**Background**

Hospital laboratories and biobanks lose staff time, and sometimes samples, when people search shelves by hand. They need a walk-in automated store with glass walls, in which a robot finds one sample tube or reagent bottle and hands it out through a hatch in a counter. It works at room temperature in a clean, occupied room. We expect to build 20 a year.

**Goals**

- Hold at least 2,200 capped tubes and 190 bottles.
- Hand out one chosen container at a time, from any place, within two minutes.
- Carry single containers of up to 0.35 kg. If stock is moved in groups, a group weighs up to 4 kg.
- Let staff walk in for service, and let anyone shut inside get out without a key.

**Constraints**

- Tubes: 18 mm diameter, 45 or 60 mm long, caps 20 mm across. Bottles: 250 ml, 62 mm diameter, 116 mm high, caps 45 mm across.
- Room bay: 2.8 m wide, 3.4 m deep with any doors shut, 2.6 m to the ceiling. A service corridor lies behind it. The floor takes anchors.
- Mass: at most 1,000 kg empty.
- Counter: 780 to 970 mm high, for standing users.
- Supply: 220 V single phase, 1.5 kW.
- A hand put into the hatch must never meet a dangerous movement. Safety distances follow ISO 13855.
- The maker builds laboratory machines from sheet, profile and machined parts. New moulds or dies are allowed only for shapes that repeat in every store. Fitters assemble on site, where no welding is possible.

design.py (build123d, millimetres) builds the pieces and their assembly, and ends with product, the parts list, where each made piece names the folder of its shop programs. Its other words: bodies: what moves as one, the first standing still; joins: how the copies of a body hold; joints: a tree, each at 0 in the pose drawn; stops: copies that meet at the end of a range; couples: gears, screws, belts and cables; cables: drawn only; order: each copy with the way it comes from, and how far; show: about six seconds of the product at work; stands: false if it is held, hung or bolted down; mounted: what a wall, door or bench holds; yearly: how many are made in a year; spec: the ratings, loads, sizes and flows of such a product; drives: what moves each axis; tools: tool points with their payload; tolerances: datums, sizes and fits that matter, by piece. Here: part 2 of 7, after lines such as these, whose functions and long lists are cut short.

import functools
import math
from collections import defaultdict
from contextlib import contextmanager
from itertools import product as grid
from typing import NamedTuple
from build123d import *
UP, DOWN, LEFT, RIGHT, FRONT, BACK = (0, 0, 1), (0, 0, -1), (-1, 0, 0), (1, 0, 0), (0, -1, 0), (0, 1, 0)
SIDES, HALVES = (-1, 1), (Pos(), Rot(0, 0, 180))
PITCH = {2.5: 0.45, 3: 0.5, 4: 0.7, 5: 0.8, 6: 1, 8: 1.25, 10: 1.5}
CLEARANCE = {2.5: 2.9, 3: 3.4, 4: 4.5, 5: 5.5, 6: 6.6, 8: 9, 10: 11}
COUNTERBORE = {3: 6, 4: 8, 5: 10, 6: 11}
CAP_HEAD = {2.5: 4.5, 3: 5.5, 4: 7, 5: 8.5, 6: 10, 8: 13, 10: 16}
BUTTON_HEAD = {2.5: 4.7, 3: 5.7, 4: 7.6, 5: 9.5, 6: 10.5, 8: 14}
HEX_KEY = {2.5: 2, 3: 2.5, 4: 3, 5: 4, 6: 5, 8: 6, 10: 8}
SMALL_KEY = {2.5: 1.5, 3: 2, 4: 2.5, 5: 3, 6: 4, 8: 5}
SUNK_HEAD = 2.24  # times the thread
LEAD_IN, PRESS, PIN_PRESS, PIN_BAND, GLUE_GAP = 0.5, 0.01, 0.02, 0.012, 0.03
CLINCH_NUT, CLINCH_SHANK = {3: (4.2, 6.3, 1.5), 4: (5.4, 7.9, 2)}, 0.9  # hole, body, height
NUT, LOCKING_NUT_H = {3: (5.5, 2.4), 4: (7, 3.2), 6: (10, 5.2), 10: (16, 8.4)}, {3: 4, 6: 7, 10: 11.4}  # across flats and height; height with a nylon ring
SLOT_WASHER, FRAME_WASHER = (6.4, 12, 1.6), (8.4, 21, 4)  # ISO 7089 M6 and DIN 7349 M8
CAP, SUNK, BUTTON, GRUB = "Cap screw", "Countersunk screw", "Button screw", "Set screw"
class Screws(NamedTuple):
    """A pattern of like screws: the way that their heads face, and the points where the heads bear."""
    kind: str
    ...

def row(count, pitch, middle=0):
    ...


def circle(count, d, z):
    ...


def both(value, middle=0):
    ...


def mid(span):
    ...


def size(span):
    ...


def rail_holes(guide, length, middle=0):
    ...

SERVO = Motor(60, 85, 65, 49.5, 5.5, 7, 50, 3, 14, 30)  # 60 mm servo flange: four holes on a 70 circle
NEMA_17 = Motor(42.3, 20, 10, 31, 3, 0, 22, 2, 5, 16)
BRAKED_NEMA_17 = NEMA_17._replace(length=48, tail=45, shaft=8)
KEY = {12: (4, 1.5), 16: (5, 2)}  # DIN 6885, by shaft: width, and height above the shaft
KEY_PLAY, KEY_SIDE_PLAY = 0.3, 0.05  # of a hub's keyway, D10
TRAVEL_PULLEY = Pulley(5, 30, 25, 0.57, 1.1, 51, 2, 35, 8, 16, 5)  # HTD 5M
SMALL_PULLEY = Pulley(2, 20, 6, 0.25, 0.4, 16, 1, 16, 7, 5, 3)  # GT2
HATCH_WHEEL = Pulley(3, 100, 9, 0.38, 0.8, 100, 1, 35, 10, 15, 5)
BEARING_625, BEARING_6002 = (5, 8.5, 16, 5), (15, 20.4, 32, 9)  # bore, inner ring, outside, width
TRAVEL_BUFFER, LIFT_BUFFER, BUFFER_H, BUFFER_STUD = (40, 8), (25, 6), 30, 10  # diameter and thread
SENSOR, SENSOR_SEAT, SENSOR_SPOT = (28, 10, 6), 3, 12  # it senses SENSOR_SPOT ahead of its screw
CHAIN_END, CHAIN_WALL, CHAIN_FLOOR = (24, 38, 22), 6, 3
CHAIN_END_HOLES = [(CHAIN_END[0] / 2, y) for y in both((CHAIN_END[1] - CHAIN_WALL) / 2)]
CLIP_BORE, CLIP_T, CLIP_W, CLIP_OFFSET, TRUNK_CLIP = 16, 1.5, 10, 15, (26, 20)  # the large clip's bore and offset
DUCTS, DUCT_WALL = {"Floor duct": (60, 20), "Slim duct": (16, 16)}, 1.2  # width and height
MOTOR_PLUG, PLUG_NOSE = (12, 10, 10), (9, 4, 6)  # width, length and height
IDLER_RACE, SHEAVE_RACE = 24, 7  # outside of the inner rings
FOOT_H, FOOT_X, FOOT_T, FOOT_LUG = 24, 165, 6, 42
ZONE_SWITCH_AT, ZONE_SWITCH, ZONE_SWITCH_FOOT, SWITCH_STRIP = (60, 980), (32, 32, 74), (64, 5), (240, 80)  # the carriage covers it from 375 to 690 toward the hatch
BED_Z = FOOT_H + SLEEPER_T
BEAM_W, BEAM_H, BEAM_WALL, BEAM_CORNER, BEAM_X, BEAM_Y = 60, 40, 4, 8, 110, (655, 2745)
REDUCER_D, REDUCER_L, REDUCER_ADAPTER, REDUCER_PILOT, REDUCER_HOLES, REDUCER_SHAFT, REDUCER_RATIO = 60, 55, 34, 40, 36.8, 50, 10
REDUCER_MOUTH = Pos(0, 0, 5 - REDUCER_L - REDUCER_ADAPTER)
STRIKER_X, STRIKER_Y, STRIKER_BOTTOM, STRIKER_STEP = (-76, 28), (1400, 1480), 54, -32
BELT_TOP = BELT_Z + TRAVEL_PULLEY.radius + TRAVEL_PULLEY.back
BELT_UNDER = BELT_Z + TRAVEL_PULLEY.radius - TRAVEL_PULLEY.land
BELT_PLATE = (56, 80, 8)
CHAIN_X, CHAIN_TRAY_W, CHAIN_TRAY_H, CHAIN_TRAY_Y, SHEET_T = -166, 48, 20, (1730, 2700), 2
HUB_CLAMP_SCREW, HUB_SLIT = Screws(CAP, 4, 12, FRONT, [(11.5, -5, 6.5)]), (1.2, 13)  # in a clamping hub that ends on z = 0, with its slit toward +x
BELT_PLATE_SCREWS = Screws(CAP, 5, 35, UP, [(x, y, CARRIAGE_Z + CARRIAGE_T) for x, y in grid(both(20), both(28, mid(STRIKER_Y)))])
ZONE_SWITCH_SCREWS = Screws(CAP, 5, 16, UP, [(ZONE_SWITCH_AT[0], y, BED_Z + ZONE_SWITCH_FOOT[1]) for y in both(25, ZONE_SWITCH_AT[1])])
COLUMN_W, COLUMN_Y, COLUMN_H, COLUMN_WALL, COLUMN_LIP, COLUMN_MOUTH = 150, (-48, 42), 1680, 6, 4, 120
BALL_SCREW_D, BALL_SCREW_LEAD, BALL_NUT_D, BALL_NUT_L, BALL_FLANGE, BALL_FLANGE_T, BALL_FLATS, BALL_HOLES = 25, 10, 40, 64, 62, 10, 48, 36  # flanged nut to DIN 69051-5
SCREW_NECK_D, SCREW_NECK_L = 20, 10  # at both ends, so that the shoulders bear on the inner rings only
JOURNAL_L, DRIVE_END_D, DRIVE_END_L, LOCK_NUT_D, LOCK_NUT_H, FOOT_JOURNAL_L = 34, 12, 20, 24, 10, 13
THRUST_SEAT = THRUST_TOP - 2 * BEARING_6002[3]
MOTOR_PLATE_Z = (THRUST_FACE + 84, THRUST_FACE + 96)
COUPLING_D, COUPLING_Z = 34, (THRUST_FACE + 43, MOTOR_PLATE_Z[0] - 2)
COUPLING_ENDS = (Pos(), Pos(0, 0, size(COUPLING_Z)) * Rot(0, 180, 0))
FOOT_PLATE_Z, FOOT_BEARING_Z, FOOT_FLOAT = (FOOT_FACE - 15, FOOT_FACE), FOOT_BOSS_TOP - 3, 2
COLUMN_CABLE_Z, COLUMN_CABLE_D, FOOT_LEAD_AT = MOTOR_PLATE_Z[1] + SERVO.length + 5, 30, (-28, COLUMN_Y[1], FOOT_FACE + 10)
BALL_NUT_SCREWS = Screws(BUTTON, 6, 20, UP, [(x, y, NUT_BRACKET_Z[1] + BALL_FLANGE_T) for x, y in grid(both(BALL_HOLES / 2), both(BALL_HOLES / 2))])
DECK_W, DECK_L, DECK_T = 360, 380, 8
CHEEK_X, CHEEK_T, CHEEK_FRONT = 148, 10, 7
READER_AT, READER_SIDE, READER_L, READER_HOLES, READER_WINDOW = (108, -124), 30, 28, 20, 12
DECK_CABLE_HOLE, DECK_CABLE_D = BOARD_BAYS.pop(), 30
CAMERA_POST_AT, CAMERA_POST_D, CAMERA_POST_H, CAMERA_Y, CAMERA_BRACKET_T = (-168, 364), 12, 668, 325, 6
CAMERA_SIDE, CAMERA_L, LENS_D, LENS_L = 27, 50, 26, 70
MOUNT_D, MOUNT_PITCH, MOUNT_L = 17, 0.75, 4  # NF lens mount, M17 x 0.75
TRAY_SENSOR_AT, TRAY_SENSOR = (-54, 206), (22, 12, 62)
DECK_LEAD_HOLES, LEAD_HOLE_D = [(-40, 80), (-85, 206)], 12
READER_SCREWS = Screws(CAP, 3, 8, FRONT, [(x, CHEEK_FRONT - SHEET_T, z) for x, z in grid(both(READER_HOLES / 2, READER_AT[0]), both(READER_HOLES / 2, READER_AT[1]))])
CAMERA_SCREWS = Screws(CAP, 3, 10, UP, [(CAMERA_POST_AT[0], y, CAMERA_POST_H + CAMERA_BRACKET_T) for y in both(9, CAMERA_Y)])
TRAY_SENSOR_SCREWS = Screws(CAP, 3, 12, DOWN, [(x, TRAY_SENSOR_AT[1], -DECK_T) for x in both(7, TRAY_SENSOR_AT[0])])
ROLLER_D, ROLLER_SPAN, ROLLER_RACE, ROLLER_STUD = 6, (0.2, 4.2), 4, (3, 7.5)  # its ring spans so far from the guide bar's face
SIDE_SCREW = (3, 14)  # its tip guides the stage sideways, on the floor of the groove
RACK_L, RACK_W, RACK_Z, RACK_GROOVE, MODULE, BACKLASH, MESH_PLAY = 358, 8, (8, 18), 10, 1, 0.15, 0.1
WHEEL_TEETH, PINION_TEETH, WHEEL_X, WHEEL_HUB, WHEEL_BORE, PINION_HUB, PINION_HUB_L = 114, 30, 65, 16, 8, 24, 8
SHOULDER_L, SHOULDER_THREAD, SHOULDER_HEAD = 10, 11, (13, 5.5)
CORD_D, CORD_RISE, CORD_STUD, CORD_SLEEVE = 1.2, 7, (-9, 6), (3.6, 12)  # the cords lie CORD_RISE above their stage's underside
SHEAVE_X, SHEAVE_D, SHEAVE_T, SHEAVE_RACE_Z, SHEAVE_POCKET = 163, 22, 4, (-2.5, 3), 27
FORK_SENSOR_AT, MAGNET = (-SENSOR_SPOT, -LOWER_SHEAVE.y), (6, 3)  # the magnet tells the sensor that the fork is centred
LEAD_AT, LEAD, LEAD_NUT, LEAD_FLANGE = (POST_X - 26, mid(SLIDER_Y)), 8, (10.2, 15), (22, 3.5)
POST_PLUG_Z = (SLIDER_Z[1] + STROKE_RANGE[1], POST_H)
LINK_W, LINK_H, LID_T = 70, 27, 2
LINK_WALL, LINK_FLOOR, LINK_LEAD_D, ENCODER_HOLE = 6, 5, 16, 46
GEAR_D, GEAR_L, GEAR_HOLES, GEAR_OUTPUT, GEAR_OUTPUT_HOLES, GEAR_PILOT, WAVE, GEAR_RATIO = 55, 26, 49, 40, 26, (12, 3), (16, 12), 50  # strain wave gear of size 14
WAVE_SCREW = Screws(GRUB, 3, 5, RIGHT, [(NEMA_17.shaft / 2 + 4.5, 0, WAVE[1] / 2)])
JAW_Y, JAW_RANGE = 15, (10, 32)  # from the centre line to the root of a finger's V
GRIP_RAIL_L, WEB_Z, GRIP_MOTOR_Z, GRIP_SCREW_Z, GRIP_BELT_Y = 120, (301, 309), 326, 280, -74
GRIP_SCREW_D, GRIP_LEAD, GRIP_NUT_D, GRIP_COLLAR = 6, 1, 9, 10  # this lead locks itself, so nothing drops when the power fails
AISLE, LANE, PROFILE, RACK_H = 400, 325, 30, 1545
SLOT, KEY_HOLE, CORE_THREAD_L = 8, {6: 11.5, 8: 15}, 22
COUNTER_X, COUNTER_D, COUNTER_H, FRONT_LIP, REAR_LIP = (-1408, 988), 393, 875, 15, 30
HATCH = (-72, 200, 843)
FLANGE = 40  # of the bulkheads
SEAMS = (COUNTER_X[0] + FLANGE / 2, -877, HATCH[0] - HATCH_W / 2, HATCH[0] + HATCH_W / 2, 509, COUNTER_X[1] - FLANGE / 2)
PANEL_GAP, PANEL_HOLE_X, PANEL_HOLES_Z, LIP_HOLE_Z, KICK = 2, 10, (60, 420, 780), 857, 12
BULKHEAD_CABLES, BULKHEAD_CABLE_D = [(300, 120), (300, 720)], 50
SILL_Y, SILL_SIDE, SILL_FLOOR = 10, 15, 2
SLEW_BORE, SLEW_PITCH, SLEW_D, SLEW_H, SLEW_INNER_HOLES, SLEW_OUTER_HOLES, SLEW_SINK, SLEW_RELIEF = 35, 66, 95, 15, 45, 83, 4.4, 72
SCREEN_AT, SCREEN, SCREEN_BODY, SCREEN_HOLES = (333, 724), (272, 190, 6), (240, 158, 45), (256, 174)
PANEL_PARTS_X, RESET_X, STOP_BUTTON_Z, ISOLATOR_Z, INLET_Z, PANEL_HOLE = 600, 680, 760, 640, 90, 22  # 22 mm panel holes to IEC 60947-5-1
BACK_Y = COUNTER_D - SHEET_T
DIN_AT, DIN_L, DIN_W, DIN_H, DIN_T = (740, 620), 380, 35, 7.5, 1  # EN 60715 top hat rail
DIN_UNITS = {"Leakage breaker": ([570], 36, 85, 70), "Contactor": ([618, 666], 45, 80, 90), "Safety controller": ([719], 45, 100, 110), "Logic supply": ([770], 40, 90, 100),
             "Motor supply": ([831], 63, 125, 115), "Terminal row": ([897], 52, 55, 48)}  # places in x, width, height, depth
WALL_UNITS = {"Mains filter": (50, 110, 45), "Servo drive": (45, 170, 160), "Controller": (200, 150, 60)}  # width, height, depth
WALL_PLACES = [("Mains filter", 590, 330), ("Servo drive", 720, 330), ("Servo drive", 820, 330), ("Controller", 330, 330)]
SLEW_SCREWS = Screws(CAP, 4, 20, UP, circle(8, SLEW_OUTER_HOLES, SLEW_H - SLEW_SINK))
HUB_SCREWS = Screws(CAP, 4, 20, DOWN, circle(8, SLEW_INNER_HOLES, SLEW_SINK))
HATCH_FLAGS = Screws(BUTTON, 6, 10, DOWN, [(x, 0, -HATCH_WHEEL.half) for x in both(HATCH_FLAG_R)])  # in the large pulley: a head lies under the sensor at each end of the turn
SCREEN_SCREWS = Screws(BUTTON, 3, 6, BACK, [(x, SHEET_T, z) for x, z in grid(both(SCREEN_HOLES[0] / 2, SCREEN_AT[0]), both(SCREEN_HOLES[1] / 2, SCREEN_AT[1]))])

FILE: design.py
DIN_SCREWS = Screws(BUTTON, 4, 6, FRONT, [(x, BACK_Y - DIN_T, DIN_AT[1]) for x in row(3, 175, DIN_AT[0])])
EARTH_X = 660
EARTH_SCREW = Screws(BUTTON, 4, 6, FRONT, [(EARTH_X, BACK_Y - 1, 200)])
FRONT_EARTH, TOP_EARTH = Screws(BUTTON, 4, 8, FRONT, [(EARTH_X, 0, INLET_Z)]), Screws(BUTTON, 4, 8, BACK, [(EARTH_X, COUNTER_D, LIP_HOLE_Z)])
BULKHEAD_EARTH = {k: Screws(BUTTON, 4, 8, way, [(x - FLANGE / 2, 200, 200)]) for k, way, x in ((4, LEFT, 0), (5, RIGHT, SHEET_T))}  # the mains lie between these two
WALL_SCREWS = Screws(BUTTON, 4, 8, FRONT, [(x, BACK_Y - 3, z + v) for name, x, z in WALL_PLACES for v in both(WALL_UNITS[name][1] / 2 + 7)])

# ---------------------------------------------------------------- enclosure
ROOM_X, ROOM_Y, ROOM_H, CORNER, RAIL, CREST_H = (-1435, 1015), (SILL_Y, 3020), 2070, 50, 40, 2500  # between the posts' centres; the corner posts, and the panes on the top rails, end at CREST_H
GLASS_T, GLASS_SLOT, GLASS_LAP, GLASS_GAP, GASKET_DEPTH = 8, 11, 10, 2, 13
POST_LAP, JOINT_STRIP = GLASS_LAP - GLASS_GAP, (16, 11)  # of a pane in a post's slot; the clear H section in a butt joint
FRONT_EDGE_Z = (COUNTER_H + SILL_FLOOR, ROOM_H - RAIL)
RIGHT_POST_Y, LEFT_POST_Y, DOOR_POST_X = mid(ROOM_Y), 2205, both(717, mid(ROOM_X))
SIDE_SPAN, END_SPAN = (ROOM_Y[0] + CORNER / 2, ROOM_Y[1] - CORNER / 2), (ROOM_X[0] + CORNER / 2, ROOM_X[1] - CORNER / 2)
CLEAR_Z, RAILS_Z = (RAIL, ROOM_H - RAIL), (RAIL / 2, ROOM_H - RAIL / 2)
PANE_H = size(CLEAR_Z) + 2 * GLASS_LAP
CREST_Z, CREST_PANE_H, CRESTS = (ROOM_H, CREST_H), CREST_H - ROOM_H + GLASS_LAP, {"End crest": END_SPAN, "Side crest": SIDE_SPAN}
RIGHT_BAY, LEFT_BAY, REAR_BAY = RIGHT_POST_Y - CORNER / 2 - SIDE_SPAN[0], SIDE_SPAN[1] - LEFT_POST_Y - CORNER / 2, DOOR_POST_X[0] - RAIL / 2 - END_SPAN[0]
WALL_X, WALL_T, WALL_PANEL_W = ROOM_X[0] + RAIL / 2, 2, (LEFT_POST_Y - CORNER / 2 - SIDE_SPAN[0]) / 2
WALL_PANELS_Y = [SIDE_SPAN[0] + WALL_PANEL_W * k for k in (0.5, 1.5)]
WALL_POSTS_Y = row(5, 514, mid(WALL_PANELS_Y))  # behind the panels' edges, their seam and their middles
WALL_H, WALL_SCREWS_Y, DETECTOR_AT, DETECTOR_D, DETECTOR_H = ROOM_H, row(4, 340), (2070, 1785), 100, 70
DOOR_W, DOOR_Z, HINGES_Z, HINGE_H, HINGE_OUT, HINGE_CLAMP = 686, (RAIL + 8, ROOM_H - RAIL - 6), (230, 510, 1560, 1840), 70, 30, 57
DOOR_EDGE, CLAMP_FLOOR = 7, 4  # from the hinge's pin: the glass can be set 3 either way in its clamps, and the doors stand 8 apart
DOOR_LOCKS_X, DOOR_LOCK, ARMATURE = both(120, mid(ROOM_X)), (26, 22, 66), (26, 3, 20)
KNOB_AT, KNOB_HOLE, KNOB_D, KNOB_STUD = (DOOR_W / 2 - 160, 1000), 12, 30, 20
SCANNER_AT, SCANNER_SIDE, SCANNER_L, SCANNER_EARS = (HATCH[0], 111, 1984), 80, 95, (110, 6)
SCANNER_BRACKET_W, SCANNER_BRACKET_T = 120, 3
BUTTON_BOX, BUTTON_BOX_Z, CABLE_BUSH = (40, 90, 40), 1100, (5, 9, RAIL)

# The ducts' centre lines
SLIM = DUCTS["Slim duct"][1] / 2
CROSS_DUCT_Y, FRONT_DUCT_X, TRACK_DUCT_X, SIDE_DUCT_X, REAR_DUCT_Y = 470, -20, -BEAM_X, ROOM_X[1] - RAIL / 2 - 2 * SLIM, ROOM_Y[1] - RAIL / 2 - SLIM
CORNER_DUCT, WALL_DUCT_X = (ROOM_X[1] - 2 * SLIM, SIDE_SPAN[0] + SLIM), ROOM_X[0] - RAIL / 2 - SLIM

WALL_PANEL_SCREWS = Screws(BUTTON, 4, 8, RIGHT, [(WALL_T, y, z) for y, z in grid(WALL_SCREWS_Y, RAILS_Z)])
DETECTOR_SCREWS = Screws(BUTTON, 4, 8, LEFT, [(WALL_X, y, DETECTOR_AT[1]) for y in both(30, DETECTOR_AT[0])])
GLASS_SCREWS = Screws(GRUB, 6, 8, BACK, [(35, GLASS_T / 2 + 8 - HINGE_OUT, z) for z in both(20)])  # in a hinge's clamp
HINGE_SCREWS = Screws(CAP, 5, 12, BACK, [(0, RAIL / 2 + 6, z + v) for z, v in grid(HINGES_Z, both(22))])  # on a door post
SCANNER_BRACKET_SCREWS = Screws(BUTTON, 5, 8, BACK, [(x, SILL_Y + RAIL / 2 + SCANNER_BRACKET_T, RAILS_Z[1]) for x in both(48, SCANNER_AT[0])])
SCANNER_SCREWS = Screws(CAP, 4, 12, FRONT, [(x, SCANNER_AT[1] - SCANNER_EARS[1], SCANNER_AT[2]) for x in both(48, SCANNER_AT[0])])
BUTTON_BOX_SCREWS = [Screws(CAP, 4, 12, (0, s, 0), [(0, s * (RAIL / 2 + 6), z) for z in both(36, BUTTON_BOX_Z)]) for s in SIDES]  # on a door post
DOOR_LOCK_SCREWS = Screws(CAP, 4, 30, FRONT, [(x + u, ROOM_Y[1] - RAIL / 2 - DOOR_LOCK[1], RAILS_Z[1]) for x, u in grid(DOOR_LOCKS_X, both(7))])

GROMMETS = {"Grommet": (BULKHEAD_CABLE_D, SHEET_T), "Small grommet": (LINK_LEAD_D, LINK_FLOOR), "Lid grommet": (LINK_LEAD_D, LID_T), "Deck grommet": (DECK_CABLE_D, DECK_T),
            "Lead grommet": (LEAD_HOLE_D, DECK_T), "Column grommet": (COLUMN_CABLE_D, COLUMN_WALL), "Sensor grommet": (LEAD_HOLE_D, COLUMN_WALL), "Wall grommet": (LEAD_HOLE_D, WALL_T)}  # hole and wall


# ================================================================ features
def block(x, y, z, mode=Mode.ADD):
    """A box between limits in x, y and z."""
    with Locations((mid(x), mid(y), mid(z))):
        Box(abs(size(x)), abs(size(y)), abs(size(z)), mode=mode)


def rounds(d, starts, way, length, mode=Mode.ADD):
    """Cylinders that start at the points and run along the way."""
    with Locations(*[Plane(start, z_dir=way) for start in starts]):
        Cylinder(d / 2, length, align=(Align.CENTER, Align.CENTER, Align.MIN), mode=mode)


def bores(d, starts, way, depth):
    rounds(d, starts, way, depth, Mode.SUBTRACT)


def against(way):
    return tuple(-v for v in way)


def moved(screws, place):
    """The same pattern, seen from another origin."""
    way = (place * Pos(screws.way)).position - place.position
    return screws._replace(way=tuple(round(v) for v in way), seats=[tuple((place * Pos(seat)).position) for seat in screws.seats])


def seen_from(origin, screws):
    return moved(screws, Pos(against(origin)))


def on_bulkheads(screws, span):
    """Those of the screws on all the bulkheads that fall within a span of x."""
    return screws._replace(seats=[(seam + x, y, z) for seam, (x, y, z) in grid(SEAMS, screws.seats) if span[0] < seam + x < span[1]])


def cones(d, starts, way, depth):
    """90 degree countersinks."""
    with Locations(*[Plane(start, z_dir=way) for start in starts]):
        Cone(d / 2, d / 2 - depth, depth, align=(Align.CENTER, Align.CENTER, Align.MIN), mode=Mode.SUBTRACT)


def seats(d, starts, way, depth):
    """Fitted bores, H7, with a lead-in."""
    bores(d, starts, way, depth)
    cones(d + 2 * LEAD_IN, starts, way, LEAD_IN)


def clearance_holes(*patterns, sink=0):
    """Holes for the screws' shanks, countersunk for flat heads, and counterbored from their seats outward by sink."""
    for screws in patterns:
        inward = against(screws.way)
        bores(CLEARANCE[screws.d], screws.seats, inward, screws.length)
        if sink:
            bores(COUNTERBORE[screws.d], screws.seats, screws.way, sink)
        if screws.kind == SUNK:
            cones(SUNK_HEAD * screws.d, screws.seats, inward, (SUNK_HEAD - 1) * screws.d / 2)


def blind_threads(d, starts, way, depth):
    """Threads at their major diameter, with the tap drill's hole running on below them."""
    bores(d, starts, way, depth)
    bores(d - PITCH[d], starts, way, depth + 2 * PITCH[d])


def tapped_holes(*patterns, through=0):
    """Threads for the screws: blind, two pitches past the tips, or through all that lies so far past them."""
    for screws in patterns:
        if through:
            bores(screws.d, screws.seats, against(screws.way), screws.length + through)
        else:
            blind_threads(screws.d, screws.seats, against(screws.way), screws.length + 2 * PITCH[screws.d])


def clinch_holes(*patterns):
    for screws in patterns:
        bores(CLINCH_NUT[screws.d][0], screws.seats, against(screws.way), screws.length)


def take_up_slots(screws, length, rotation=0):
    """Slots for upright screws, so that a belt can be drawn tight."""
    with BuildSketch(section_z(screws.seats[0][2])) as slots:
        with Locations(*[seat[:2] for seat in screws.seats]):
            SlotCenterToCenter(length, CLEARANCE[screws.d], rotation=rotation)
    extrude(slots.sketch, amount=screws.length, dir=against(screws.way), mode=Mode.SUBTRACT)


def section_x(x):
    """A sketch plane across x: its axes are y and z."""
    return Plane.YZ.offset(x)


def section_y(y):
    """A sketch plane across y: its axes are x and z."""
    return Plane.XZ.offset(-y)


def section_z(z):
    return Plane.XY.offset(z)


def patch(u, v, radius=0, mode=Mode.ADD):
    """A rectangle between limits, in a sketch."""
    with Locations((mid(u), mid(v))):
        if radius:
            RectangleRounded(abs(size(u)), abs(size(v)), radius, mode=mode)
        else:
            Rectangle(abs(size(u)), abs(size(v)), mode=mode)


def outline(*points, mode=Mode.ADD):
    """A polygon in a sketch; a point with a third number is rounded by that radius."""
    corners = [p[:2] for p in points]
    if sum(a[0] * b[1] - a[1] * b[0] for a, b in zip(corners, corners[1:] + corners[:1])) < 0:
        corners.reverse()
    face = Face(Wire.make_polygon(corners))
    for x, y, radius in (p for p in points if len(p) == 3):
        face = face.fillet_2d(radius, [face.vertices().sort_by_distance((x, y, 0))[0]])
    add(face, mode=mode)


def mirrored(*half):
    """The points of an outline that is symmetric about its second axis."""
    return [*half, *[(-p[0], *p[1:]) for p in reversed(half)]]


def folded(t, *points):
    """In a sketch: the section of a sheet t thick, on the left of the line through the points. The inside radius is t, or a point's third number."""
    ways = [(Vector(*b[:2]) - Vector(*a[:2])).normalized() for a, b in zip(points, points[1:])]
    near, far = [], []
    for point, before, after in zip(points, ways[:1] + ways, ways + ways[-1:]):
        turn = before.cross(after).Z
        across = Vector(0, 0, 1).cross(before + after) * (t / (1 + before.dot(after)))
        x, y, radius = (*point, t)[:3]
        near.append((x, y, radius + t * (turn > 0)) if turn else (x, y))
        far.append((x + across.X, y + across.Y, radius + t * (turn < 0)) if turn else (x + across.X, y + across.Y))
    outline(*near, *reversed(far))


def turned(*profile):
    """A solid of revolution about z through the points (diameter, z)."""
    with BuildSketch(Plane.XZ) as half:
        outline(*[(p[0] / 2, *p[1:]) for p in profile])
    revolve(half.sketch, Axis.Z)


def flared(*profile):
    """A solid of revolution about z with flat ends, whose flank runs through the points (radius, z)."""
    with BuildSketch(Plane.XZ) as half:
        with BuildLine():
            for stretch in zip(profile, profile[1:]):
                Bezier(*stretch)
            Polyline(profile[-1], (0, profile[-1][1]), (0, profile[0][1]), profile[0])
        make_face()
    revolve(half.sketch, Axis.Z)


def inside_corners(part):
    """The edges where two faces meet in a hollow corner of about a right angle."""
    normals = defaultdict(list)
    for face in part.faces():
        for edge in face.edges():
            normals[edge].append(face.normal_at(edge @ 0.5))
    return [edge for edge, pair in normals.items() if pair[0].dot(pair[-1]) < 0.5 and part.is_inside(edge @ 0.5 + (pair[0] - pair[-1]) * 0.1)]


def socket(across, z, depth):
    with BuildSketch(section_z(z)) as hexagon:
        RegularPolygon(across / 2, 6, major_radius=False)
    extrude(hexagon.sketch, amount=-depth, mode=Mode.SUBTRACT)


def gear_outline(teeth):
    """Involute teeth at 20 degrees, with one tooth on +x; each flank is the arc through three of its points."""
    pitch = teeth * MODULE / 2
    base, tip, root = pitch * math.cos(math.radians(20)), pitch + MODULE, pitch - 1.25 * MODULE
    involute = lambda r: math.tan(math.acos(min(base / r, 1))) - math.acos(min(base / r, 1))
    half = lambda r: (math.pi * MODULE / 2 - BACKLASH) / (2 * pitch) + involute(pitch) - involute(r)
    at = lambda r, a: (r * math.cos(a), r * math.sin(a))
    step = 2 * math.pi / teeth
    with BuildLine() as tooth:
        ThreePointArc(*[at(r, -half(r)) for r in (root, pitch, tip)])
        Line(at(tip, -half(tip)), at(tip, half(tip)))
        ThreePointArc(*[at(r, half(r)) for r in (tip, pitch, root)])
        Line(at(root, half(root)), at(root, step - half(root)))
    with BuildSketch() as gear:
        make_face([place * edge for place, edge in grid(PolarLocations(0, teeth), tooth.edges())])
    return gear.sketch


def profile_wall(side):
    return 2.5 if side == PROFILE else 3


def profile_land(side):
    """The wall of the two closed faces, which is thick enough to be tapped."""
    return {PROFILE: 3.5, RAIL: 5.5}.get(side, profile_wall(side))


def profile_thread(side):
    return 6 if side == PROFILE else 8


def slotted_profile(side, closed=False):
    """Extruded section with a screw core and four chambers; unless it is the closed kind, the two on its first axis are open as slots, and in the corner posts' size all four."""
    boss, web = profile_thread(side) * 0.75, 1.3
    with BuildSketch() as section:
        RectangleRounded(side, side, 1.5)
        for angle, inside in ((0, side / 2 - profile_wall(side)), (90, side / 2 - profile_land(side))):
            with PolarLocations(0, 2, angle):
                outline((boss, web - boss), (inside - 2.5, web + 2.5 - inside), (inside, web + 2.5 - inside), (inside, inside - web - 2.5), (inside - 2.5, inside - web - 2.5), (boss, boss - web), mode=Mode.SUBTRACT)
        if not closed:
            with PolarLocations(side / 2, 4 if side == CORNER else 2):
                Rectangle(2 * profile_wall(side) + 1, SLOT if side == PROFILE else GLASS_SLOT, mode=Mode.SUBTRACT)
        Circle((profile_thread(side) - PITCH[profile_thread(side)]) / 2, mode=Mode.SUBTRACT)
    return section.sketch


def key_holes(side, axis_points, way):
    """Holes through a profile for the joining screws, whose heads bear inside the wall that lies along the way."""
    d, starts = profile_thread(side), [Vector(p) - Vector(way) * side / 2 for p in axis_points]
    bores(KEY_HOLE[d], starts, way, side - profile_wall(side))
    bores(CLEARANCE[d], starts, way, side)


def joining_screws(side, axis_points, way):
    """The screws in those holes. In the enclosure's slotted profiles they bear on heavy washers, which bridge the slot."""
    length, washer = (20, 0) if side == PROFILE else (25, FRAME_WASHER[2])
    return Screws(BUTTON, profile_thread(side), length, against(way), [tuple(Vector(p) + Vector(way) * (side / 2 - profile_wall(side) - washer)) for p in axis_points])


def core_threads(side, ends):
    """Threads in a profile's core, from (point, way) at its ends."""
    for start, way in ends:
        bores(profile_thread(side), [start], way, CORE_THREAD_L)


# ================================================================ bought parts
@functools.cache
def make_screw(kind, d, length):
    tip = [(0, -length), (0.8 * d, -length), (d, 0.1 * d - length)]
    with BuildPart() as screw:
        if kind == CAP:
            turned(*tip, (d, 0), (CAP_HEAD[d], 0), (CAP_HEAD[d], 0.9 * d), (0.9 * CAP_HEAD[d], d), (0, d))
            socket(HEX_KEY[d], d, 0.55 * d)
        elif kind == BUTTON:
            turned(*tip, (d, 0), (BUTTON_HEAD[d], 0), (BUTTON_HEAD[d], 0.08 * d), (0.85 * BUTTON_HEAD[d], 0.3 * d), (0.5 * BUTTON_HEAD[d], 0.55 * d), (0, 0.55 * d))
            socket(SMALL_KEY[d], 0.55 * d, 0.35 * d)
        elif kind == SUNK:
            turned(*tip, (d, (1 - SUNK_HEAD) * d / 2), (SUNK_HEAD * d, 0), (0, 0))
            socket(SMALL_KEY[d], 0, 0.4 * d)
        else:
            turned(*tip, (d, 0), (0, 0))
            socket(d / 2, 0, d / 2)
    return screw.part


def make_nut(d, locking=False):
    """What stands above the hexagon is the collar with the nylon ring."""
    across, hexagon = NUT[d]
    height = LOCKING_NUT_H[d] if locking else hexagon
    with BuildPart() as nut:
        with BuildSketch():
            RegularPolygon(across / 2, 6, major_radius=False)
        extrude(amount=hexagon)
        rounds(0.94 * across, [(0, 0, 0)], UP, height)
        bores(d, [(0, 0, 0)], UP, height)
    return nut.part


def make_clinch_nut(d):
    hole, body, height = CLINCH_NUT[d]
    with BuildPart() as nut:
        turned((d, -CLINCH_SHANK), (hole, -CLINCH_SHANK), (hole, 0), (body, 0), (body, height), (d, height))
    return nut.part


def make_pin(d, length):
    with BuildPart() as pin:
        turned((0, 0), (0.8 * d, 0), (d, 0.1 * d), (d, length - 0.1 * d), (0.8 * d, length), (0, length))
    return pin.part


def make_ring(bore, outside, height):
    with BuildPart() as ring:
        turned((bore, 0), (outside, 0), (outside, height), (bore, height))
    return ring.part


def make_inner_ring(bearing):
    return make_ring(bearing[0], bearing[1], bearing[3])


def make_outer_ring(bearing):
    return make_ring(bearing[1] + 0.2, bearing[2], bearing[3])


def rail_section(guide, play):
    w, n, h = guide.width / 2 + play, guide.waist / 2 + play, guide.height
    with BuildSketch(Plane.YZ) as section:
        outline(*mirrored((w, -play), (w, h * 0.45), (n, h * 0.58), (n, h * 0.68), (w, h * 0.8), (w, h * 0.95 + play), (w - h * 0.05, h + play)))
    return section.sketch


def make_rail(guide, length):
    """Along x, its underside on z = 0."""
    with BuildPart() as rail:
        extrude(rail_section(guide, 0), amount=length / 2, both=True)
        with Locations(*[(x, 0, guide.height) for x in rail_holes(guide, length)]):
            CounterBoreHole(guide.hole / 2, guide.head / 2, guide.sink, guide.height)
    return rail.part


def make_block(guide):
    with BuildPart() as carriage:
        block(both(guide.steel_length / 2), both(guide.block_width / 2), (guide.gap, guide.top))
        block(both(guide.block_length / 2), both(guide.block_width / 2 - 0.4), (guide.gap, guide.top - 0.6))  # end caps with their wipers
        extrude(rail_section(guide, 0.1), amount=guide.block_length, both=True, mode=Mode.SUBTRACT)
        bores(guide.thread, [(x, y, guide.top) for x, y in grid(both(guide.along / 2), both(guide.across / 2))], DOWN, guide.deep)
    return carriage.part


def make_motor_plug():
    """In the socket of a joint's motor, from that motor's origin."""
    face, z = -NEMA_17.side / 2, -NEMA_17.length - MOTOR_PLUG[2] / 2
    with BuildPart() as plug:
        for s, (width, length, height) in zip(SIDES, (MOTOR_PLUG, PLUG_NOSE)):
            block(both(width / 2), (face, face + s * length), both(height / 2, z))
    return plug.part


def make_motor_case(motor):
    """The flange lies on z = 0, the body below it; the leads' socket faces -y."""
    holes = [(x, y, 0) for x, y in grid(both(motor.pitch / 2), both(motor.pitch / 2))]
    with BuildPart() as case:
        block(both(motor.side / 2), both(motor.side / 2), (-motor.length, 0))
        chamfer(case.edges().filter_by(Axis.Z), motor.side * (0.03 if motor.flange else 0.06))
        rounds(motor.pilot, [(0, 0, 0)], UP, motor.pilot_height)
        rounds(motor.side - 4, [(0, 0, -motor.length)], DOWN, motor.tail)  # encoder, and brake if it has one
        block(both(MOTOR_PLUG[0] / 2), (-motor.side / 2, 0), (-motor.length - MOTOR_PLUG[2], -motor.length))
        if motor == NEMA_17:
            add(make_motor_plug(), mode=Mode.SUBTRACT)
        bores(motor.shaft + 0.2, [(0, 0, motor.pilot_height)], DOWN, motor.pilot_height + motor.length - 4)
        bores(motor.side * 0.55 + 0.6, [(0, 0, -5.8)], DOWN, motor.length - 11.6)  # the stator's bore
        bores(motor.hole, holes, DOWN, motor.flange or 4.5)
        if motor.flange:
            for u, v in grid(SIDES, SIDES):
                block((u * (motor.pitch / 2 - 4.8), u * motor.side), (v * (motor.pitch / 2 - 4.8), v * motor.side), (-motor.length, -motor.flange), Mode.SUBTRACT)
    return case.part


def rotor(motor):
    rounds(motor.side * 0.55, [(0, 0, -6)], DOWN, motor.length - 12)
    rounds(motor.shaft, [(0, 0, 4.2 - motor.length)], UP, motor.length - 4.2 + motor.shaft_length)


def over_key(d):
    """From a shaft's axis to the back of its key."""
    return d / 2 + KEY[d][1]


def shaft_key(d, span, play=0, mode=Mode.ADD):
    """The key of a shaft on z, toward +x; with play, its keyway."""
    block((0, over_key(d) + play), both((KEY[d][0] + (KEY_SIDE_PLAY if play else 0)) / 2), span, mode)


def make_motor_rotor(motor):
    """A stepper's shaft has its flat or key toward +x. A geared motor's rotor and output shaft are drawn as one."""
    with BuildPart() as shaft:
        rotor(motor)
        if motor.shaft in KEY:
            shaft_key(motor.shaft, (4, motor.shaft_length - 1))
        elif motor != SERVO:
            block((motor.shaft / 2 - 0.5, motor.shaft), both(motor.shaft), (2.5, motor.shaft_length), Mode.SUBTRACT)
    return shaft.part


def make_gear_housing():
    """Of a strain wave gear, with the circular spline and the outer race of its crossed roller bearing. Its seat lies on z = 0."""
    bore, race = WAVE[0] + 0.4, GEAR_OUTPUT + 0.1
    with BuildPart() as housing:
        turned((bore, -2), (NEMA_17.pilot, -2), (NEMA_17.pilot, 0), (GEAR_D, 0), (GEAR_D, GEAR_L - 2), (race, GEAR_L - 2), (race, 21), (race + 6, 18), (race, 15), (race, WAVE[1]), (bore, WAVE[1]))
        bores(3, circle(4, GEAR_HOLES, 0), UP, 7)
        bores(4, [(0, 0, WAVE[1] / 2)], (1, 1, 0), GEAR_D)  # the way to the set screw
    return housing.part


def make_gear_output():
    """The flexspline with the output flange; the rollers are drawn as a ridge on it."""
    pilot, height = GEAR_PILOT
    with BuildPart() as output:
        turned((0, WAVE[1] + 0.2), (GEAR_OUTPUT, WAVE[1] + 0.2), (GEAR_OUTPUT, 15), (GEAR_OUTPUT + 6, 18), (GEAR_OUTPUT, 21), (GEAR_OUTPUT, GEAR_L), (pilot, GEAR_L), (pilot, GEAR_L + height), (0, GEAR_L + height))
        bores(3, circle(6, GEAR_OUTPUT_HOLES, GEAR_L), DOWN, 7)
    return output.part


def make_wave_generator():
    with BuildPart() as generator:
        add(make_ring(NEMA_17.shaft, *WAVE))
        bores(WAVE_SCREW.d, [(0, 0, WAVE[1] / 2)], RIGHT, WAVE[0])
    return generator.part


def make_lead_screw():
    """The stroke motor's rotor, whose shaft is a Tr8 screw with a journal at its top."""
    top = POST_PLUG_Z[0] + DECK_T
    with BuildPart() as screw:
        rotor(BRAKED_NEMA_17._replace(shaft_length=top))
        rounds(BEARING_625[0], [(0, 0, top)], UP, BEARING_625[3] + 2)
    return screw.part


def make_lead_nut():
    with BuildPart() as nut:
        turned((8.1, -LEAD_FLANGE[1]), (LEAD_FLANGE[0], -LEAD_FLANGE[1]), (LEAD_FLANGE[0], 0), (LEAD_NUT[0], 0), (LEAD_NUT[0], LEAD_NUT[1] - LEAD_FLANGE[1]), (8.1, LEAD_NUT[1] - LEAD_FLANGE[1]))
        with PolarLocations(8, 4):
            Hole(3.5 / 2)
    return nut.part


def pulley_rim(pulley, bore):
    """Flanges and toothed face, about z = 0; the teeth are drawn at their tips' diameter."""
    tips, face = 2 * (pulley.radius - pulley.land), pulley.half - pulley.flange_thickness
    turned((bore, -pulley.half), (pulley.flange, -pulley.half), (pulley.flange, -face), (tips, -face), (tips, face), (pulley.flange, face), (pulley.flange, pulley.half), (bore, pulley.half))


def hub_middle(pulley):
    return pulley.half + pulley.hub_length / 2


def make_pulley(pulley):
    """The hub lies toward +z, its set screw along +x."""
    with BuildPart() as wheel:
        pulley_rim(pulley, pulley.bore)
        turned((pulley.bore, pulley.half), (pulley.hub, pulley.half), (pulley.hub, pulley.half + pulley.hub_length), (pulley.bore, pulley.half + pulley.hub_length))
        bores(pulley.screw, [(0, 0, hub_middle(pulley))], RIGHT, pulley.hub)
        if pulley == TRAVEL_PULLEY:
            shaft_key(pulley.bore, both(pulley.flange), KEY_PLAY, Mode.SUBTRACT)
        if pulley == HATCH_WHEEL:
            tapped_holes(HATCH_FLAGS, through=pulley.half)
    return wheel.part


def ball_track(race):
    """The balls' groove in the bore of a wheel that runs on its own ball bearing."""
    bores(race + 1.2, [(0, 0, -0.85)], UP, 1.7)


def make_idler_wheel(pulley, race):
    with BuildPart() as wheel:
        pulley_rim(pulley, race + 0.2)
        ball_track(race)
    return wheel.part


def make_race(bore, race, below, above):
    """The inner ring of such a wheel; the balls are drawn as a ridge on it."""
    with BuildPart() as ring:
        turned((bore, below), (race, below), (race, -0.8), (race + 1, -0.8), (race + 1, 0.8), (race, 0.8), (race, above), (bore, above))
    return ring.part


def make_sheave():
    rim, bore = SHEAVE_D + 2, SHEAVE_RACE + 0.2
    with BuildPart() as wheel:
        turned((bore, -SHEAVE_T / 2), (rim, -SHEAVE_T / 2), (rim, -1.5), (SHEAVE_D - CORD_D, 0), (rim, 1.5), (rim, SHEAVE_T / 2), (bore, SHEAVE_T / 2))
        ball_track(SHEAVE_RACE)
    return wheel.part

def make_roller_stud():
    """Of a cam follower; its shoulder lies on z = 0, and the needles are drawn as a ridge on it."""
    (thread, length), (low, high) = ROLLER_STUD, both(1, mid(ROLLER_SPAN))
    with BuildPart() as stud:
        turned((0, -length), (thread, -length), (thread, 0), (ROLLER_RACE, 0), (ROLLER_RACE, low), (ROLLER_RACE + 0.6, low), (ROLLER_RACE + 0.6, high), (ROLLER_RACE, high), (ROLLER_RACE, ROLLER_SPAN[1]), (0, ROLLER_SPAN[1]))
        socket(SMALL_KEY[thread], ROLLER_SPAN[1], 1.5)
    return stud.part


def make_roller():
    with BuildPart() as ring:
        rounds(ROLLER_D, [(0, 0, ROLLER_SPAN[0])], UP, size(ROLLER_SPAN))
        bores(ROLLER_RACE + 0.1, [(0, 0, 0)], UP, ROLLER_SPAN[1])
        bores(ROLLER_RACE + 0.64, [(0, 0, mid(ROLLER_SPAN) - 1.05)], UP, 2.1)
    return ring.part


def make_side_screw():
    """Its rounded tip lies on z = 0."""
    d, length = SIDE_SCREW
    with BuildPart() as screw:
        turned((0, 0), (d, 0, 0.8), (d, length), (0, length))
        socket(d / 2, length, d / 2)
    return screw.part


def make_magnet():
    d, height = MAGNET
    with BuildPart() as magnet:
        turned((0, 0), (d, 0, 0.2), (d, height, 0.2), (0, height))
    return magnet.part


def make_belt(first, second, centres):
    """Round a pulley at the origin and one on +x; drawn without its teeth."""
    lean = math.asin((first.radius - second.radius) / centres)
    with BuildPart() as belt:
        with BuildSketch():
            for grow, mode in ((first.back, Mode.ADD), (-first.land, Mode.SUBTRACT)):
                a, b = first.radius + grow, second.radius + grow
                near, far = (a * math.sin(lean), a * math.cos(lean)), (centres + b * math.sin(lean), b * math.cos(lean))
                with BuildLine():
                    Line(near, far)
                    ThreePointArc(far, (centres + b, 0), (far[0], -far[1]))
                    Line((far[0], -far[1]), (near[0], -near[1]))
                    ThreePointArc((near[0], -near[1]), (-a, 0), near)
                make_face(mode=mode)
        extrude(amount=first.belt / 2, both=True)
    return belt.part


def make_cord_stud():
    """The threaded end that is swaged on a cord, which leaves toward +z. Its anchor stands at the origin."""
    (tip, shoulder), (sleeve, length) = CORD_STUD, CORD_SLEEVE
    with BuildPart() as stud:
        turned((0, tip), (3, tip), (3, shoulder), (sleeve, shoulder), (sleeve, shoulder + length), (0, shoulder + length))
    return stud.part


def make_belt_plate():
    """Toothed plate for the two ends of the 5M belt; its edges bear on the striker."""
    with BuildPart() as plate:
        block(both(BELT_PLATE[0] / 2), both(BELT_PLATE[1] / 2, mid(STRIKER_Y)), (BELT_UNDER - BELT_PLATE[2], BELT_TOP))
        block(both(TRAVEL_PULLEY.belt / 2 + 0.5), both(BELT_PLATE[1], mid(STRIKER_Y)), (BELT_UNDER, BELT_TOP), Mode.SUBTRACT)
        tapped_holes(BELT_PLATE_SCREWS, through=BELT_PLATE[2])
    return plate.part


def clamping_hub(end):
    """A slit in a hub whose end lies at that place, with the holes for the screw that draws it shut."""
    screw = moved(HUB_CLAMP_SCREW, end)
    with Locations(end):
        Box(COUPLING_D, *HUB_SLIT, align=(Align.MIN, Align.CENTER, Align.MIN), mode=Mode.SUBTRACT)
    bores(screw.d, screw.seats, against(screw.way), COUPLING_D)
    clearance_holes(screw._replace(length=5), sink=COUPLING_D)


def make_reducer_housing():
    """The output face lies on z = 0, the motor's seat below it."""
    back = -REDUCER_L - REDUCER_ADAPTER
    with BuildPart() as housing:
        turned((0, 3), (REDUCER_PILOT, 3), (REDUCER_PILOT, 0), (REDUCER_D, 0), (REDUCER_D, -REDUCER_L), (0, -REDUCER_L))
        block(both(SERVO.side / 2), both(SERVO.side / 2), (back, -REDUCER_L))
        bores(TRAVEL_PULLEY.bore + 0.2, [(0, 0, 3)], DOWN, 12)
        bores(36.2, [(0, 0, -8)], DOWN, REDUCER_L + REDUCER_ADAPTER)
        bores(SERVO.pilot, [(0, 0, back)], UP, SERVO.pilot_height + 1)
        bores(5, [(x, y, 0) for x, y in grid(both(REDUCER_HOLES / 2), both(REDUCER_HOLES / 2))], DOWN, 8)
        bores(5, [(x, y, back) for x, y in grid(both(SERVO.pitch / 2), both(SERVO.pitch / 2))], UP, 12)
        bores(COUNTERBORE[5], moved(HUB_CLAMP_SCREW, REDUCER_MOUTH).seats, FRONT, SERVO.side)  # the way to the clamping screw
    return housing.part


def make_reducer_output():
    with BuildPart() as output:
        turned((0, REDUCER_SHAFT), (TRAVEL_PULLEY.bore, REDUCER_SHAFT), (TRAVEL_PULLEY.bore, -8.2), (36, -8.2), (36, -40), (0, -40))  # shaft and planet carrier
        shaft_key(TRAVEL_PULLEY.bore, (12, REDUCER_SHAFT - 1))
    return output.part


def make_reducer_input():
    mouth = REDUCER_MOUTH.position.Z
    with BuildPart() as hub:
        turned((0, -40.5), (36, -40.5), (36, mouth), (SERVO.shaft, mouth), (SERVO.shaft, mouth + 27), (0, mouth + 27))  # with the sun gear
        clamping_hub(REDUCER_MOUTH)
    return hub.part


def make_ball_screw():
    """Its thrust shoulder lies on z = 0."""
    length, journal, end = THRUST_SEAT - FOOT_BEARING_Z, BEARING_6002[0], -JOURNAL_L - DRIVE_END_L
    groove, thread = length + BEARING_6002[3], (SCREW_NECK_L, length - SCREW_NECK_L)
    with BuildPart() as screw:
        turned((0, end), (DRIVE_END_D, end), (DRIVE_END_D, -JOURNAL_L), (journal, -JOURNAL_L), (journal, 0), (SCREW_NECK_D, 0), (SCREW_NECK_D, thread[0]),
               (BALL_SCREW_D, thread[0]), (BALL_SCREW_D, thread[1]), (SCREW_NECK_D, thread[1]), (SCREW_NECK_D, length), (journal, length),
               (journal, groove), (14.3, groove), (14.3, groove + 1.1), (journal, groove + 1.1), (journal, length + FOOT_JOURNAL_L), (0, length + FOOT_JOURNAL_L))
    return screw.part


def make_ball_nut():
    """The flange's seat lies on z = 0."""
    with BuildPart() as nut:
        rounds(BALL_FLANGE, [(0, 0, 0)], DOWN, BALL_FLANGE_T)
        block(both(BALL_FLANGE), both(BALL_FLATS / 2), (-BALL_FLANGE_T, 0), Mode.INTERSECT)
        rounds(BALL_NUT_D, [(0, 0, 0)], UP, BALL_NUT_L - BALL_FLANGE_T)
        bores(BALL_SCREW_D + 0.4, [(0, 0, -BALL_FLANGE_T)], UP, BALL_NUT_L)
        bores(CLEARANCE[6], [(x, y, 0) for x, y, _ in BALL_NUT_SCREWS.seats], DOWN, BALL_FLANGE_T)
    return nut.part


def make_lock_nut():
    with BuildPart() as nut:
        block(both(LOCK_NUT_D / 2 - 1), both(LOCK_NUT_D / 2 - 1), (-LOCK_NUT_H, -1))
        rounds(LOCK_NUT_D + 1, [(0, 0, 0)], DOWN, LOCK_NUT_H, Mode.INTERSECT)
        rounds(BEARING_6002[1], [(0, 0, 0)], DOWN, 1)
        bores(BEARING_6002[0], [(0, 0, 0)], DOWN, LOCK_NUT_H)
    return nut.part


def make_circlip():
    with BuildPart() as clip:  # DIN 471 15 x 1
        turned((14.3, 0), (18.7, 0), (18.7, 1), (14.3, 1))
        block((0, 10), both(1), (0, 1), Mode.SUBTRACT)
    return clip.part


def make_coupling():
    length, step = size(COUPLING_Z), COUPLING_Z[1] - MOTOR_PLATE_Z[1] + SERVO.shaft_length + 2
    with BuildPart() as coupling:
        turned((SERVO.shaft, 0), (COUPLING_D, 0), (COUPLING_D, 15), (COUPLING_D - 6, 15), (COUPLING_D - 6, length - 15), (COUPLING_D, length - 15), (COUPLING_D, length),
               (DRIVE_END_D, length), (DRIVE_END_D, step), (SERVO.shaft, step))
        for end in COUPLING_ENDS:
            clamping_hub(end)
    return coupling.part


def make_buffer(d, thread):
    with BuildPart() as buffer:
        turned((0, -BUFFER_STUD), (thread, -BUFFER_STUD), (thread, 0), (d, 0), (d, BUFFER_H, 2), (0, BUFFER_H))
    return buffer.part


def make_floor_anchor():
    """The floor lies on z = 0; what lies in it is left out."""
    with BuildPart() as anchor:
        turned((0, 0), (10, 0), (10, FOOT_T), (20, FOOT_T), (20, FOOT_T + 2), (10, FOOT_T + 2), (10, FOOT_T + 14), (0, FOOT_T + 14))
        with BuildSketch(section_z(FOOT_T + 2)):
            RegularPolygon(NUT[10][0] / 2, 6, major_radius=False)
        extrude(amount=NUT[10][1])
    return anchor.part


def make_levelling_foot():
    """Its base swivels on the spindle, and has a lug for a floor anchor toward +x."""
    with BuildPart() as foot:
        turned((0, -FOOT_H), (40, -FOOT_H), (40, FOOT_T - FOOT_H), (18, -8), (10, -6), (10, 25), (0, 25))
        with BuildSketch():
            RegularPolygon(17 / 2, 6, major_radius=False)
        extrude(amount=-6)
        with BuildSketch(section_z(-FOOT_H)):
            SlotCenterPoint((FOOT_LUG / 2, 0), (FOOT_LUG, 0), 28)
        extrude(amount=FOOT_T)
        bores(CLEARANCE[10], [(FOOT_LUG, 0, -FOOT_H)], UP, FOOT_T)
    return foot.part


def make_sensor():
    """Flat sensor; its screw stands at the origin, its cable leaves toward -x."""
    with BuildPart() as sensor:
        block((-10, SENSOR[0] - 10), both(SENSOR[1] / 2), (0, SENSOR[2]))
        with Locations((0, 0, SENSOR[2])):
            CounterBoreHole(CLEARANCE[3] / 2, COUNTERBORE[3] / 2, SENSOR[2] - SENSOR_SEAT)
    return sensor.part


def make_chain_end():
    """The end link of a cable chain; the cables are tied to its floor."""
    length, width, height = CHAIN_END
    with BuildPart() as link:
        block((0, length), both(width / 2), (0, height))
        block((0, length), both(width / 2 - CHAIN_WALL), (CHAIN_FLOOR, height), Mode.SUBTRACT)
        bores(3, [(x, y, 0) for x, y in CHAIN_END_HOLES], UP, height / 2)
    return link.part


def make_cable_clip(bore, offset):
    """Its screw stands at the origin, and the cables run along y."""
    radius = bore / 2 + CLIP_T
    with BuildPart() as clip:
        block((-CLIP_W / 2, offset), both(CLIP_W / 2), (0, CLIP_T))
        rounds(2 * radius, [(offset, -CLIP_W / 2, radius + 0.2)], BACK, CLIP_W)
        bores(bore, [(offset, -CLIP_W / 2, radius + 0.2)], BACK, CLIP_W)
        bores(CLEARANCE[4], [(0, 0, 0)], UP, CLIP_T)
    return clip.part


def make_duct(width, height, length):
    """Along x from the origin, its back on z = 0. Channel and lid are drawn as one."""
    with BuildPart() as duct:
        with BuildSketch(section_x(0)):
            patch(both(width / 2), (0, height), DUCT_WALL)
            patch(both(width / 2 - DUCT_WALL), (DUCT_WALL, height - DUCT_WALL), mode=Mode.SUBTRACT)
        extrude(amount=length)
    return duct.part


def make_zone_switch():
    """It looks up at the carriage plate."""
    (x, y), (width, length, height), (foot, foot_t) = ZONE_SWITCH_AT, ZONE_SWITCH, ZONE_SWITCH_FOOT
    with BuildPart() as switch:
        block(both(width / 2, x), both(length / 2, y), (BED_Z, BED_Z + height))
        chamfer(switch.edges().group_by(Axis.Z)[-1], 2)
        block(both(width / 2, x), both(foot / 2, y), (BED_Z, BED_Z + foot_t))
        clearance_holes(ZONE_SWITCH_SCREWS)
    return switch.part


def make_shoulder_screw():
    with BuildPart() as screw:  # ISO 7379 8 x 10, M6
        top = SHOULDER_L + SHOULDER_HEAD[1]
        turned((0, -SHOULDER_THREAD), (6, -SHOULDER_THREAD), (6, 0), (WHEEL_BORE - 0.04, 0), (WHEEL_BORE - 0.04, SHOULDER_L), (SHOULDER_HEAD[0], SHOULDER_L), (SHOULDER_HEAD[0], top), (0, top))
        socket(4, top, 3.3)
    return screw.part


def make_standoff(d, across, height, stud):
    """Hexagon spacer: tapped at the top, and with a stud or a second thread below."""
    with BuildPart() as standoff:
        with BuildSketch():
            RegularPolygon(across / 2, 6, major_radius=False)
        extrude(amount=height)
        bores(d, [(0, 0, height)], DOWN, 2 * d if stud else height)
        if stud:
            rounds(d, [(0, 0, 0)], DOWN, stud)
    return standoff.part


def make_grip_screw():
    """Right-hand thread on one side of the collar, left-hand on the other; the pulley's flat faces +x."""
    half, journal, end = GRIP_RAIL_L / 2, BEARING_625[0], SMALL_PULLEY.half + SMALL_PULLEY.hub_length - GRIP_BELT_Y
    collar = JAW_RANGE[0]
    with BuildPart() as screw:
        turned((0, -half - BEARING_625[3]), (journal, -half - BEARING_625[3]), (journal, -half), (GRIP_SCREW_D, -half), (GRIP_SCREW_D, -collar), (GRIP_COLLAR, -collar), (GRIP_COLLAR, collar),
               (GRIP_SCREW_D, collar), (GRIP_SCREW_D, half), (journal, half), (journal, end), (0, end))
        block((journal / 2 - 0.5, journal), both(journal), (end - 8, end), Mode.SUBTRACT)
    return screw.part


def make_slew_ring(inner):
    """A ring of the bolted crossed roller bearing; the rollers are drawn as a ridge on the inner one."""
    p, h, c = SLEW_PITCH, 4, SLEW_H / 2
    with BuildPart() as ring:
        if inner:
            turned((SLEW_BORE, 0), (p - 0.5, 0), (p - 0.5, c - h), (p, c - h), (p + 2 * h, c), (p, c + h), (p - 0.5, c + h), (p - 0.5, SLEW_H), (SLEW_BORE, SLEW_H))
            clearance_holes(HUB_SCREWS, sink=SLEW_SINK)
        else:
            turned((p + 0.5, 0), (SLEW_D, 0), (SLEW_D, SLEW_H), (p + 0.5, SLEW_H), (p + 0.5, c + h), (p + 0.5 + 2 * h, c), (p + 0.5, c - h))
            clearance_holes(SLEW_SCREWS, sink=SLEW_SINK)
    return ring.part


def make_code_reader():
    with BuildPart() as reader:
        block(both(READER_SIDE / 2, READER_AT[0]), (CHEEK_FRONT, CHEEK_FRONT + READER_L), both(READER_SIDE / 2, READER_AT[1]))
        rounds(READER_WINDOW - 1, [(READER_AT[0], CHEEK_FRONT, READER_AT[1])], FRONT, SHEET_T)
        tapped_holes(READER_SCREWS)
    return reader.part


def make_tray_sensor():
    with BuildPart() as sensor:
        block(both(TRAY_SENSOR[0] / 2, TRAY_SENSOR_AT[0]), both(TRAY_SENSOR[1] / 2, TRAY_SENSOR_AT[1]), (0, TRAY_SENSOR[2]))
        fillet(sensor.edges().group_by(Axis.Z)[-1], 2)
        bores(7, [(TRAY_SENSOR_AT[0], TRAY_SENSOR_AT[1] - TRAY_SENSOR[1] / 2, z) for z in (44, 54)], BACK, 1)  # its two lenses
        tapped_holes(TRAY_SENSOR_SCREWS)
    return sensor.part


def make_camera():
    """It hangs from z = 0 and looks down."""
    with BuildPart() as camera:
        block(both(CAMERA_SIDE / 2), both(CAMERA_SIDE / 2), (-CAMERA_L, 0))
        chamfer(camera.edges().filter_by(Axis.Z), 2)
        bores(3, [(0, y - CAMERA_Y, 0) for _, y, _ in CAMERA_SCREWS.seats], DOWN, 6)
        bores(MOUNT_D, [(0, 0, -CAMERA_L)], UP, MOUNT_L + 2)
    return camera.part


def make_lens():
    with BuildPart() as lens:
        turned((0, MOUNT_L), (MOUNT_D, MOUNT_L), (MOUNT_D, 0), (LENS_D - 4, 0), (LENS_D - 4, -8), (LENS_D, -8), (LENS_D, -30), (LENS_D - 2, -30), (LENS_D - 2, -40), (LENS_D, -40), (LENS_D, -LENS_L), (LENS_D - 4, -LENS_L), (0, 4 - LENS_L))
    return lens.part


def make_touch_screen():
    with BuildPart() as screen:
        with BuildSketch(section_y(0)):
            patch(both(SCREEN[0] / 2, SCREEN_AT[0]), both(SCREEN[1] / 2, SCREEN_AT[1]), 4)
        extrude(amount=SCREEN[2], dir=FRONT)
        block(both(SCREEN_BODY[0] / 2, SCREEN_AT[0]), (0, SCREEN_BODY[2]), both(SCREEN_BODY[1] / 2, SCREEN_AT[1]))
        block(both(SCREEN_BODY[0] / 2, SCREEN_AT[0]), (-SCREEN[2], 0.6 - SCREEN[2]), both(SCREEN_BODY[1] / 2, SCREEN_AT[1]), Mode.SUBTRACT)
        bores(3, SCREEN_SCREWS.seats, FRONT, SHEET_T + 5)
    return screen.part


def make_panel_part(*head):
    """A 22 mm panel device: its head stands on z = 0, its threaded barrel and contacts lie behind the panel."""
    with BuildPart() as device:
        turned((0, -47), (PANEL_HOLE - 2, -47), (PANEL_HOLE - 2, -14), (PANEL_HOLE, -14), (PANEL_HOLE, 0), *head)
    return device.part


def make_stop_button():
    return make_panel_part((29.5, 0), (29.5, 11), (20, 11), (20, 20), (40, 20), (40, 39, 8), (0, 39))


def make_reset_button():
    return make_panel_part((29.5, 0), (29.5, 11), (23, 11), (23, 10), (0, 10))


def make_isolator():
    with BuildPart() as switch:
        add(make_panel_part((48, 0), (48, 8), (32, 8), (32, 14), (0, 14)))
        block(both(4), both(19), (14, 30))
    return switch.part


def make_mains_inlet():
    return make_panel_part((30, 0), (30, 4), (24, 4), (24, 20), (19, 20), (19, 6), (0, 6))


def button_box(*head):
    """A box that stands on z = 0, with one device in its lid."""
    width, length, height = BUTTON_BOX
    with BuildSketch() as plan:
        RectangleRounded(width, length, 4)
    extrude(plan.sketch, amount=height)
    turned((0, height), *[(d, height + z, *more) for d, z, *more in head])
    clearance_holes(BUTTON_BOX_SCREWS[0]._replace(way=UP, seats=[(0, z - BUTTON_BOX_Z, -y - RAIL / 2) for _, y, z in BUTTON_BOX_SCREWS[0].seats]), sink=height)


def make_stop_box():
    with BuildPart() as box:
        button_box((20, 0), (20, 10), (38, 10), (38, 28, 8), (0, 28))
    return box.part


def make_reset_box():
    with BuildPart() as box:
        button_box((28, 0), (28, 14), (0, 14))
        block(both(1), both(11), (BUTTON_BOX[2] + 14, BUTTON_BOX[2] + 36))  # its key
    return box.part


def make_panel_nut():
    with BuildPart() as nut:
        with BuildSketch():
            RegularPolygon(27 / 2, 6, major_radius=False)
            Circle(PANEL_HOLE / 2, mode=Mode.SUBTRACT)
        extrude(amount=6)
    return nut.part


def make_din_rail():
    """The plate that carries it lies at y = 0."""
    with BuildPart() as rail:
        with BuildSketch(Plane.YZ):
            folded(DIN_T, (DIN_T - DIN_H, -DIN_W / 2), (DIN_T - DIN_H, -13.5), (0, -13.5), (0, 13.5), (DIN_T - DIN_H, 13.5), (DIN_T - DIN_H, DIN_W / 2))
        extrude(amount=DIN_L / 2, both=True)
        clearance_holes(moved(DIN_SCREWS, Pos(-DIN_AT[0], -BACK_Y, -DIN_AT[1])))
    return rail.part


def make_din_unit(name):
    """A housing with terminal shoulders, whose foot hooks behind both edges of the rail."""
    _, width, height, depth = DIN_UNITS[name]
    terminals = row(max(2, int(width // 11)), 10)
    with BuildPart() as unit:
        block(both(width / 2), (-depth * 0.7, -3), both(height / 2))
        block(both(width / 2), (-depth, -3), both(height * 0.3))
        block(both(width), (-DIN_H, DIN_T - DIN_H), both(DIN_W / 2), Mode.SUBTRACT)
        block(both(width), (-DIN_H, 0), both(DIN_W / 2 - 1.5), Mode.SUBTRACT)
        bores(5, [(x, -depth * 0.7, z) for x, z in grid(terminals, both(height * 0.4))], BACK, 4)
    return unit.part


def make_wall_unit(name):
    """A housing on a back plate with two ears, with cooling slots in its sides and plugs on its face."""
    width, height, depth = WALL_UNITS[name]
    with BuildPart() as unit:
        block(both(width / 2), (-depth, 0), both(height / 2))
        block(both(width / 2), (-3, 0), both(height / 2 + 14))
        for x, y in grid(both(width / 2), row(5, depth / 8, -depth / 2)):
            block(both(2, x), both(1.5, y), both(height * 0.4), Mode.SUBTRACT)
        for z in row(3, height * 0.3):
            block(both(12), (-depth - 10, -depth), both(height * 0.1, z))
        bores(CLEARANCE[4], [(0, 0, z) for z in both(height / 2 + 7)], FRONT, 3)
    return unit.part


def make_detector():
    with BuildPart() as detector:
        turned((0, 0), (DETECTOR_D, 0), (DETECTOR_D, 14), (DETECTOR_D - 14, 30), (DETECTOR_D - 40, DETECTOR_H), (0, DETECTOR_H))
        bores(4, [(x, 0, 0) for x in both(30)], UP, 10)
    return detector.part


def make_detector_lens():
    with BuildPart() as lens:
        turned((0, 0), (DETECTOR_D - 44, 0), (DETECTOR_D - 44, 30, 26), (0, 30))
    return lens.part


def make_hatch_scanner():
    """Its foot lies on z = 0; the beam turns about z, in the round head."""
    with BuildPart() as scanner:
        block(both(SCANNER_EARS[0] / 2), both(RAIL / 2), (0, SCANNER_EARS[1]))
        block(both(SCANNER_SIDE / 2), both(SCANNER_SIDE / 2), (0, SCANNER_L / 2))
        turned((0, SCANNER_L / 2), (SCANNER_SIDE - 20, SCANNER_L / 2), (SCANNER_SIDE - 4, SCANNER_L - 8), (SCANNER_SIDE - 4, SCANNER_L), (0, SCANNER_L))
        bores(CLEARANCE[5], [(x - SCANNER_AT[0], 0, 0) for x, *_ in SCANNER_SCREWS.seats], UP, SCANNER_EARS[1])
    return scanner.part


def make_hinge_leaf():
    """The fixed leaf of a glass door hinge: the pin stands on z, the door lies toward +x and the post toward -x and -y."""
    with BuildPart() as leaf:
        block((-38, -9), (RAIL / 2 - HINGE_OUT, RAIL / 2 - HINGE_OUT + 6), both(HINGE_H / 2))
        for s in SIDES:
            rounds(16, [(0, 0, s * HINGE_H / 4)], (0, 0, s), HINGE_H / 4)
            block((-12, 0), (-8, -2), (s * HINGE_H / 4, s * HINGE_H / 2))
        rounds(8, [(0, 0, -HINGE_H / 2)], UP, HINGE_H)
        bores(CLEARANCE[5], [(-RAIL / 2, 0, z) for z in both(22)], FRONT, HINGE_OUT)
    return leaf.part
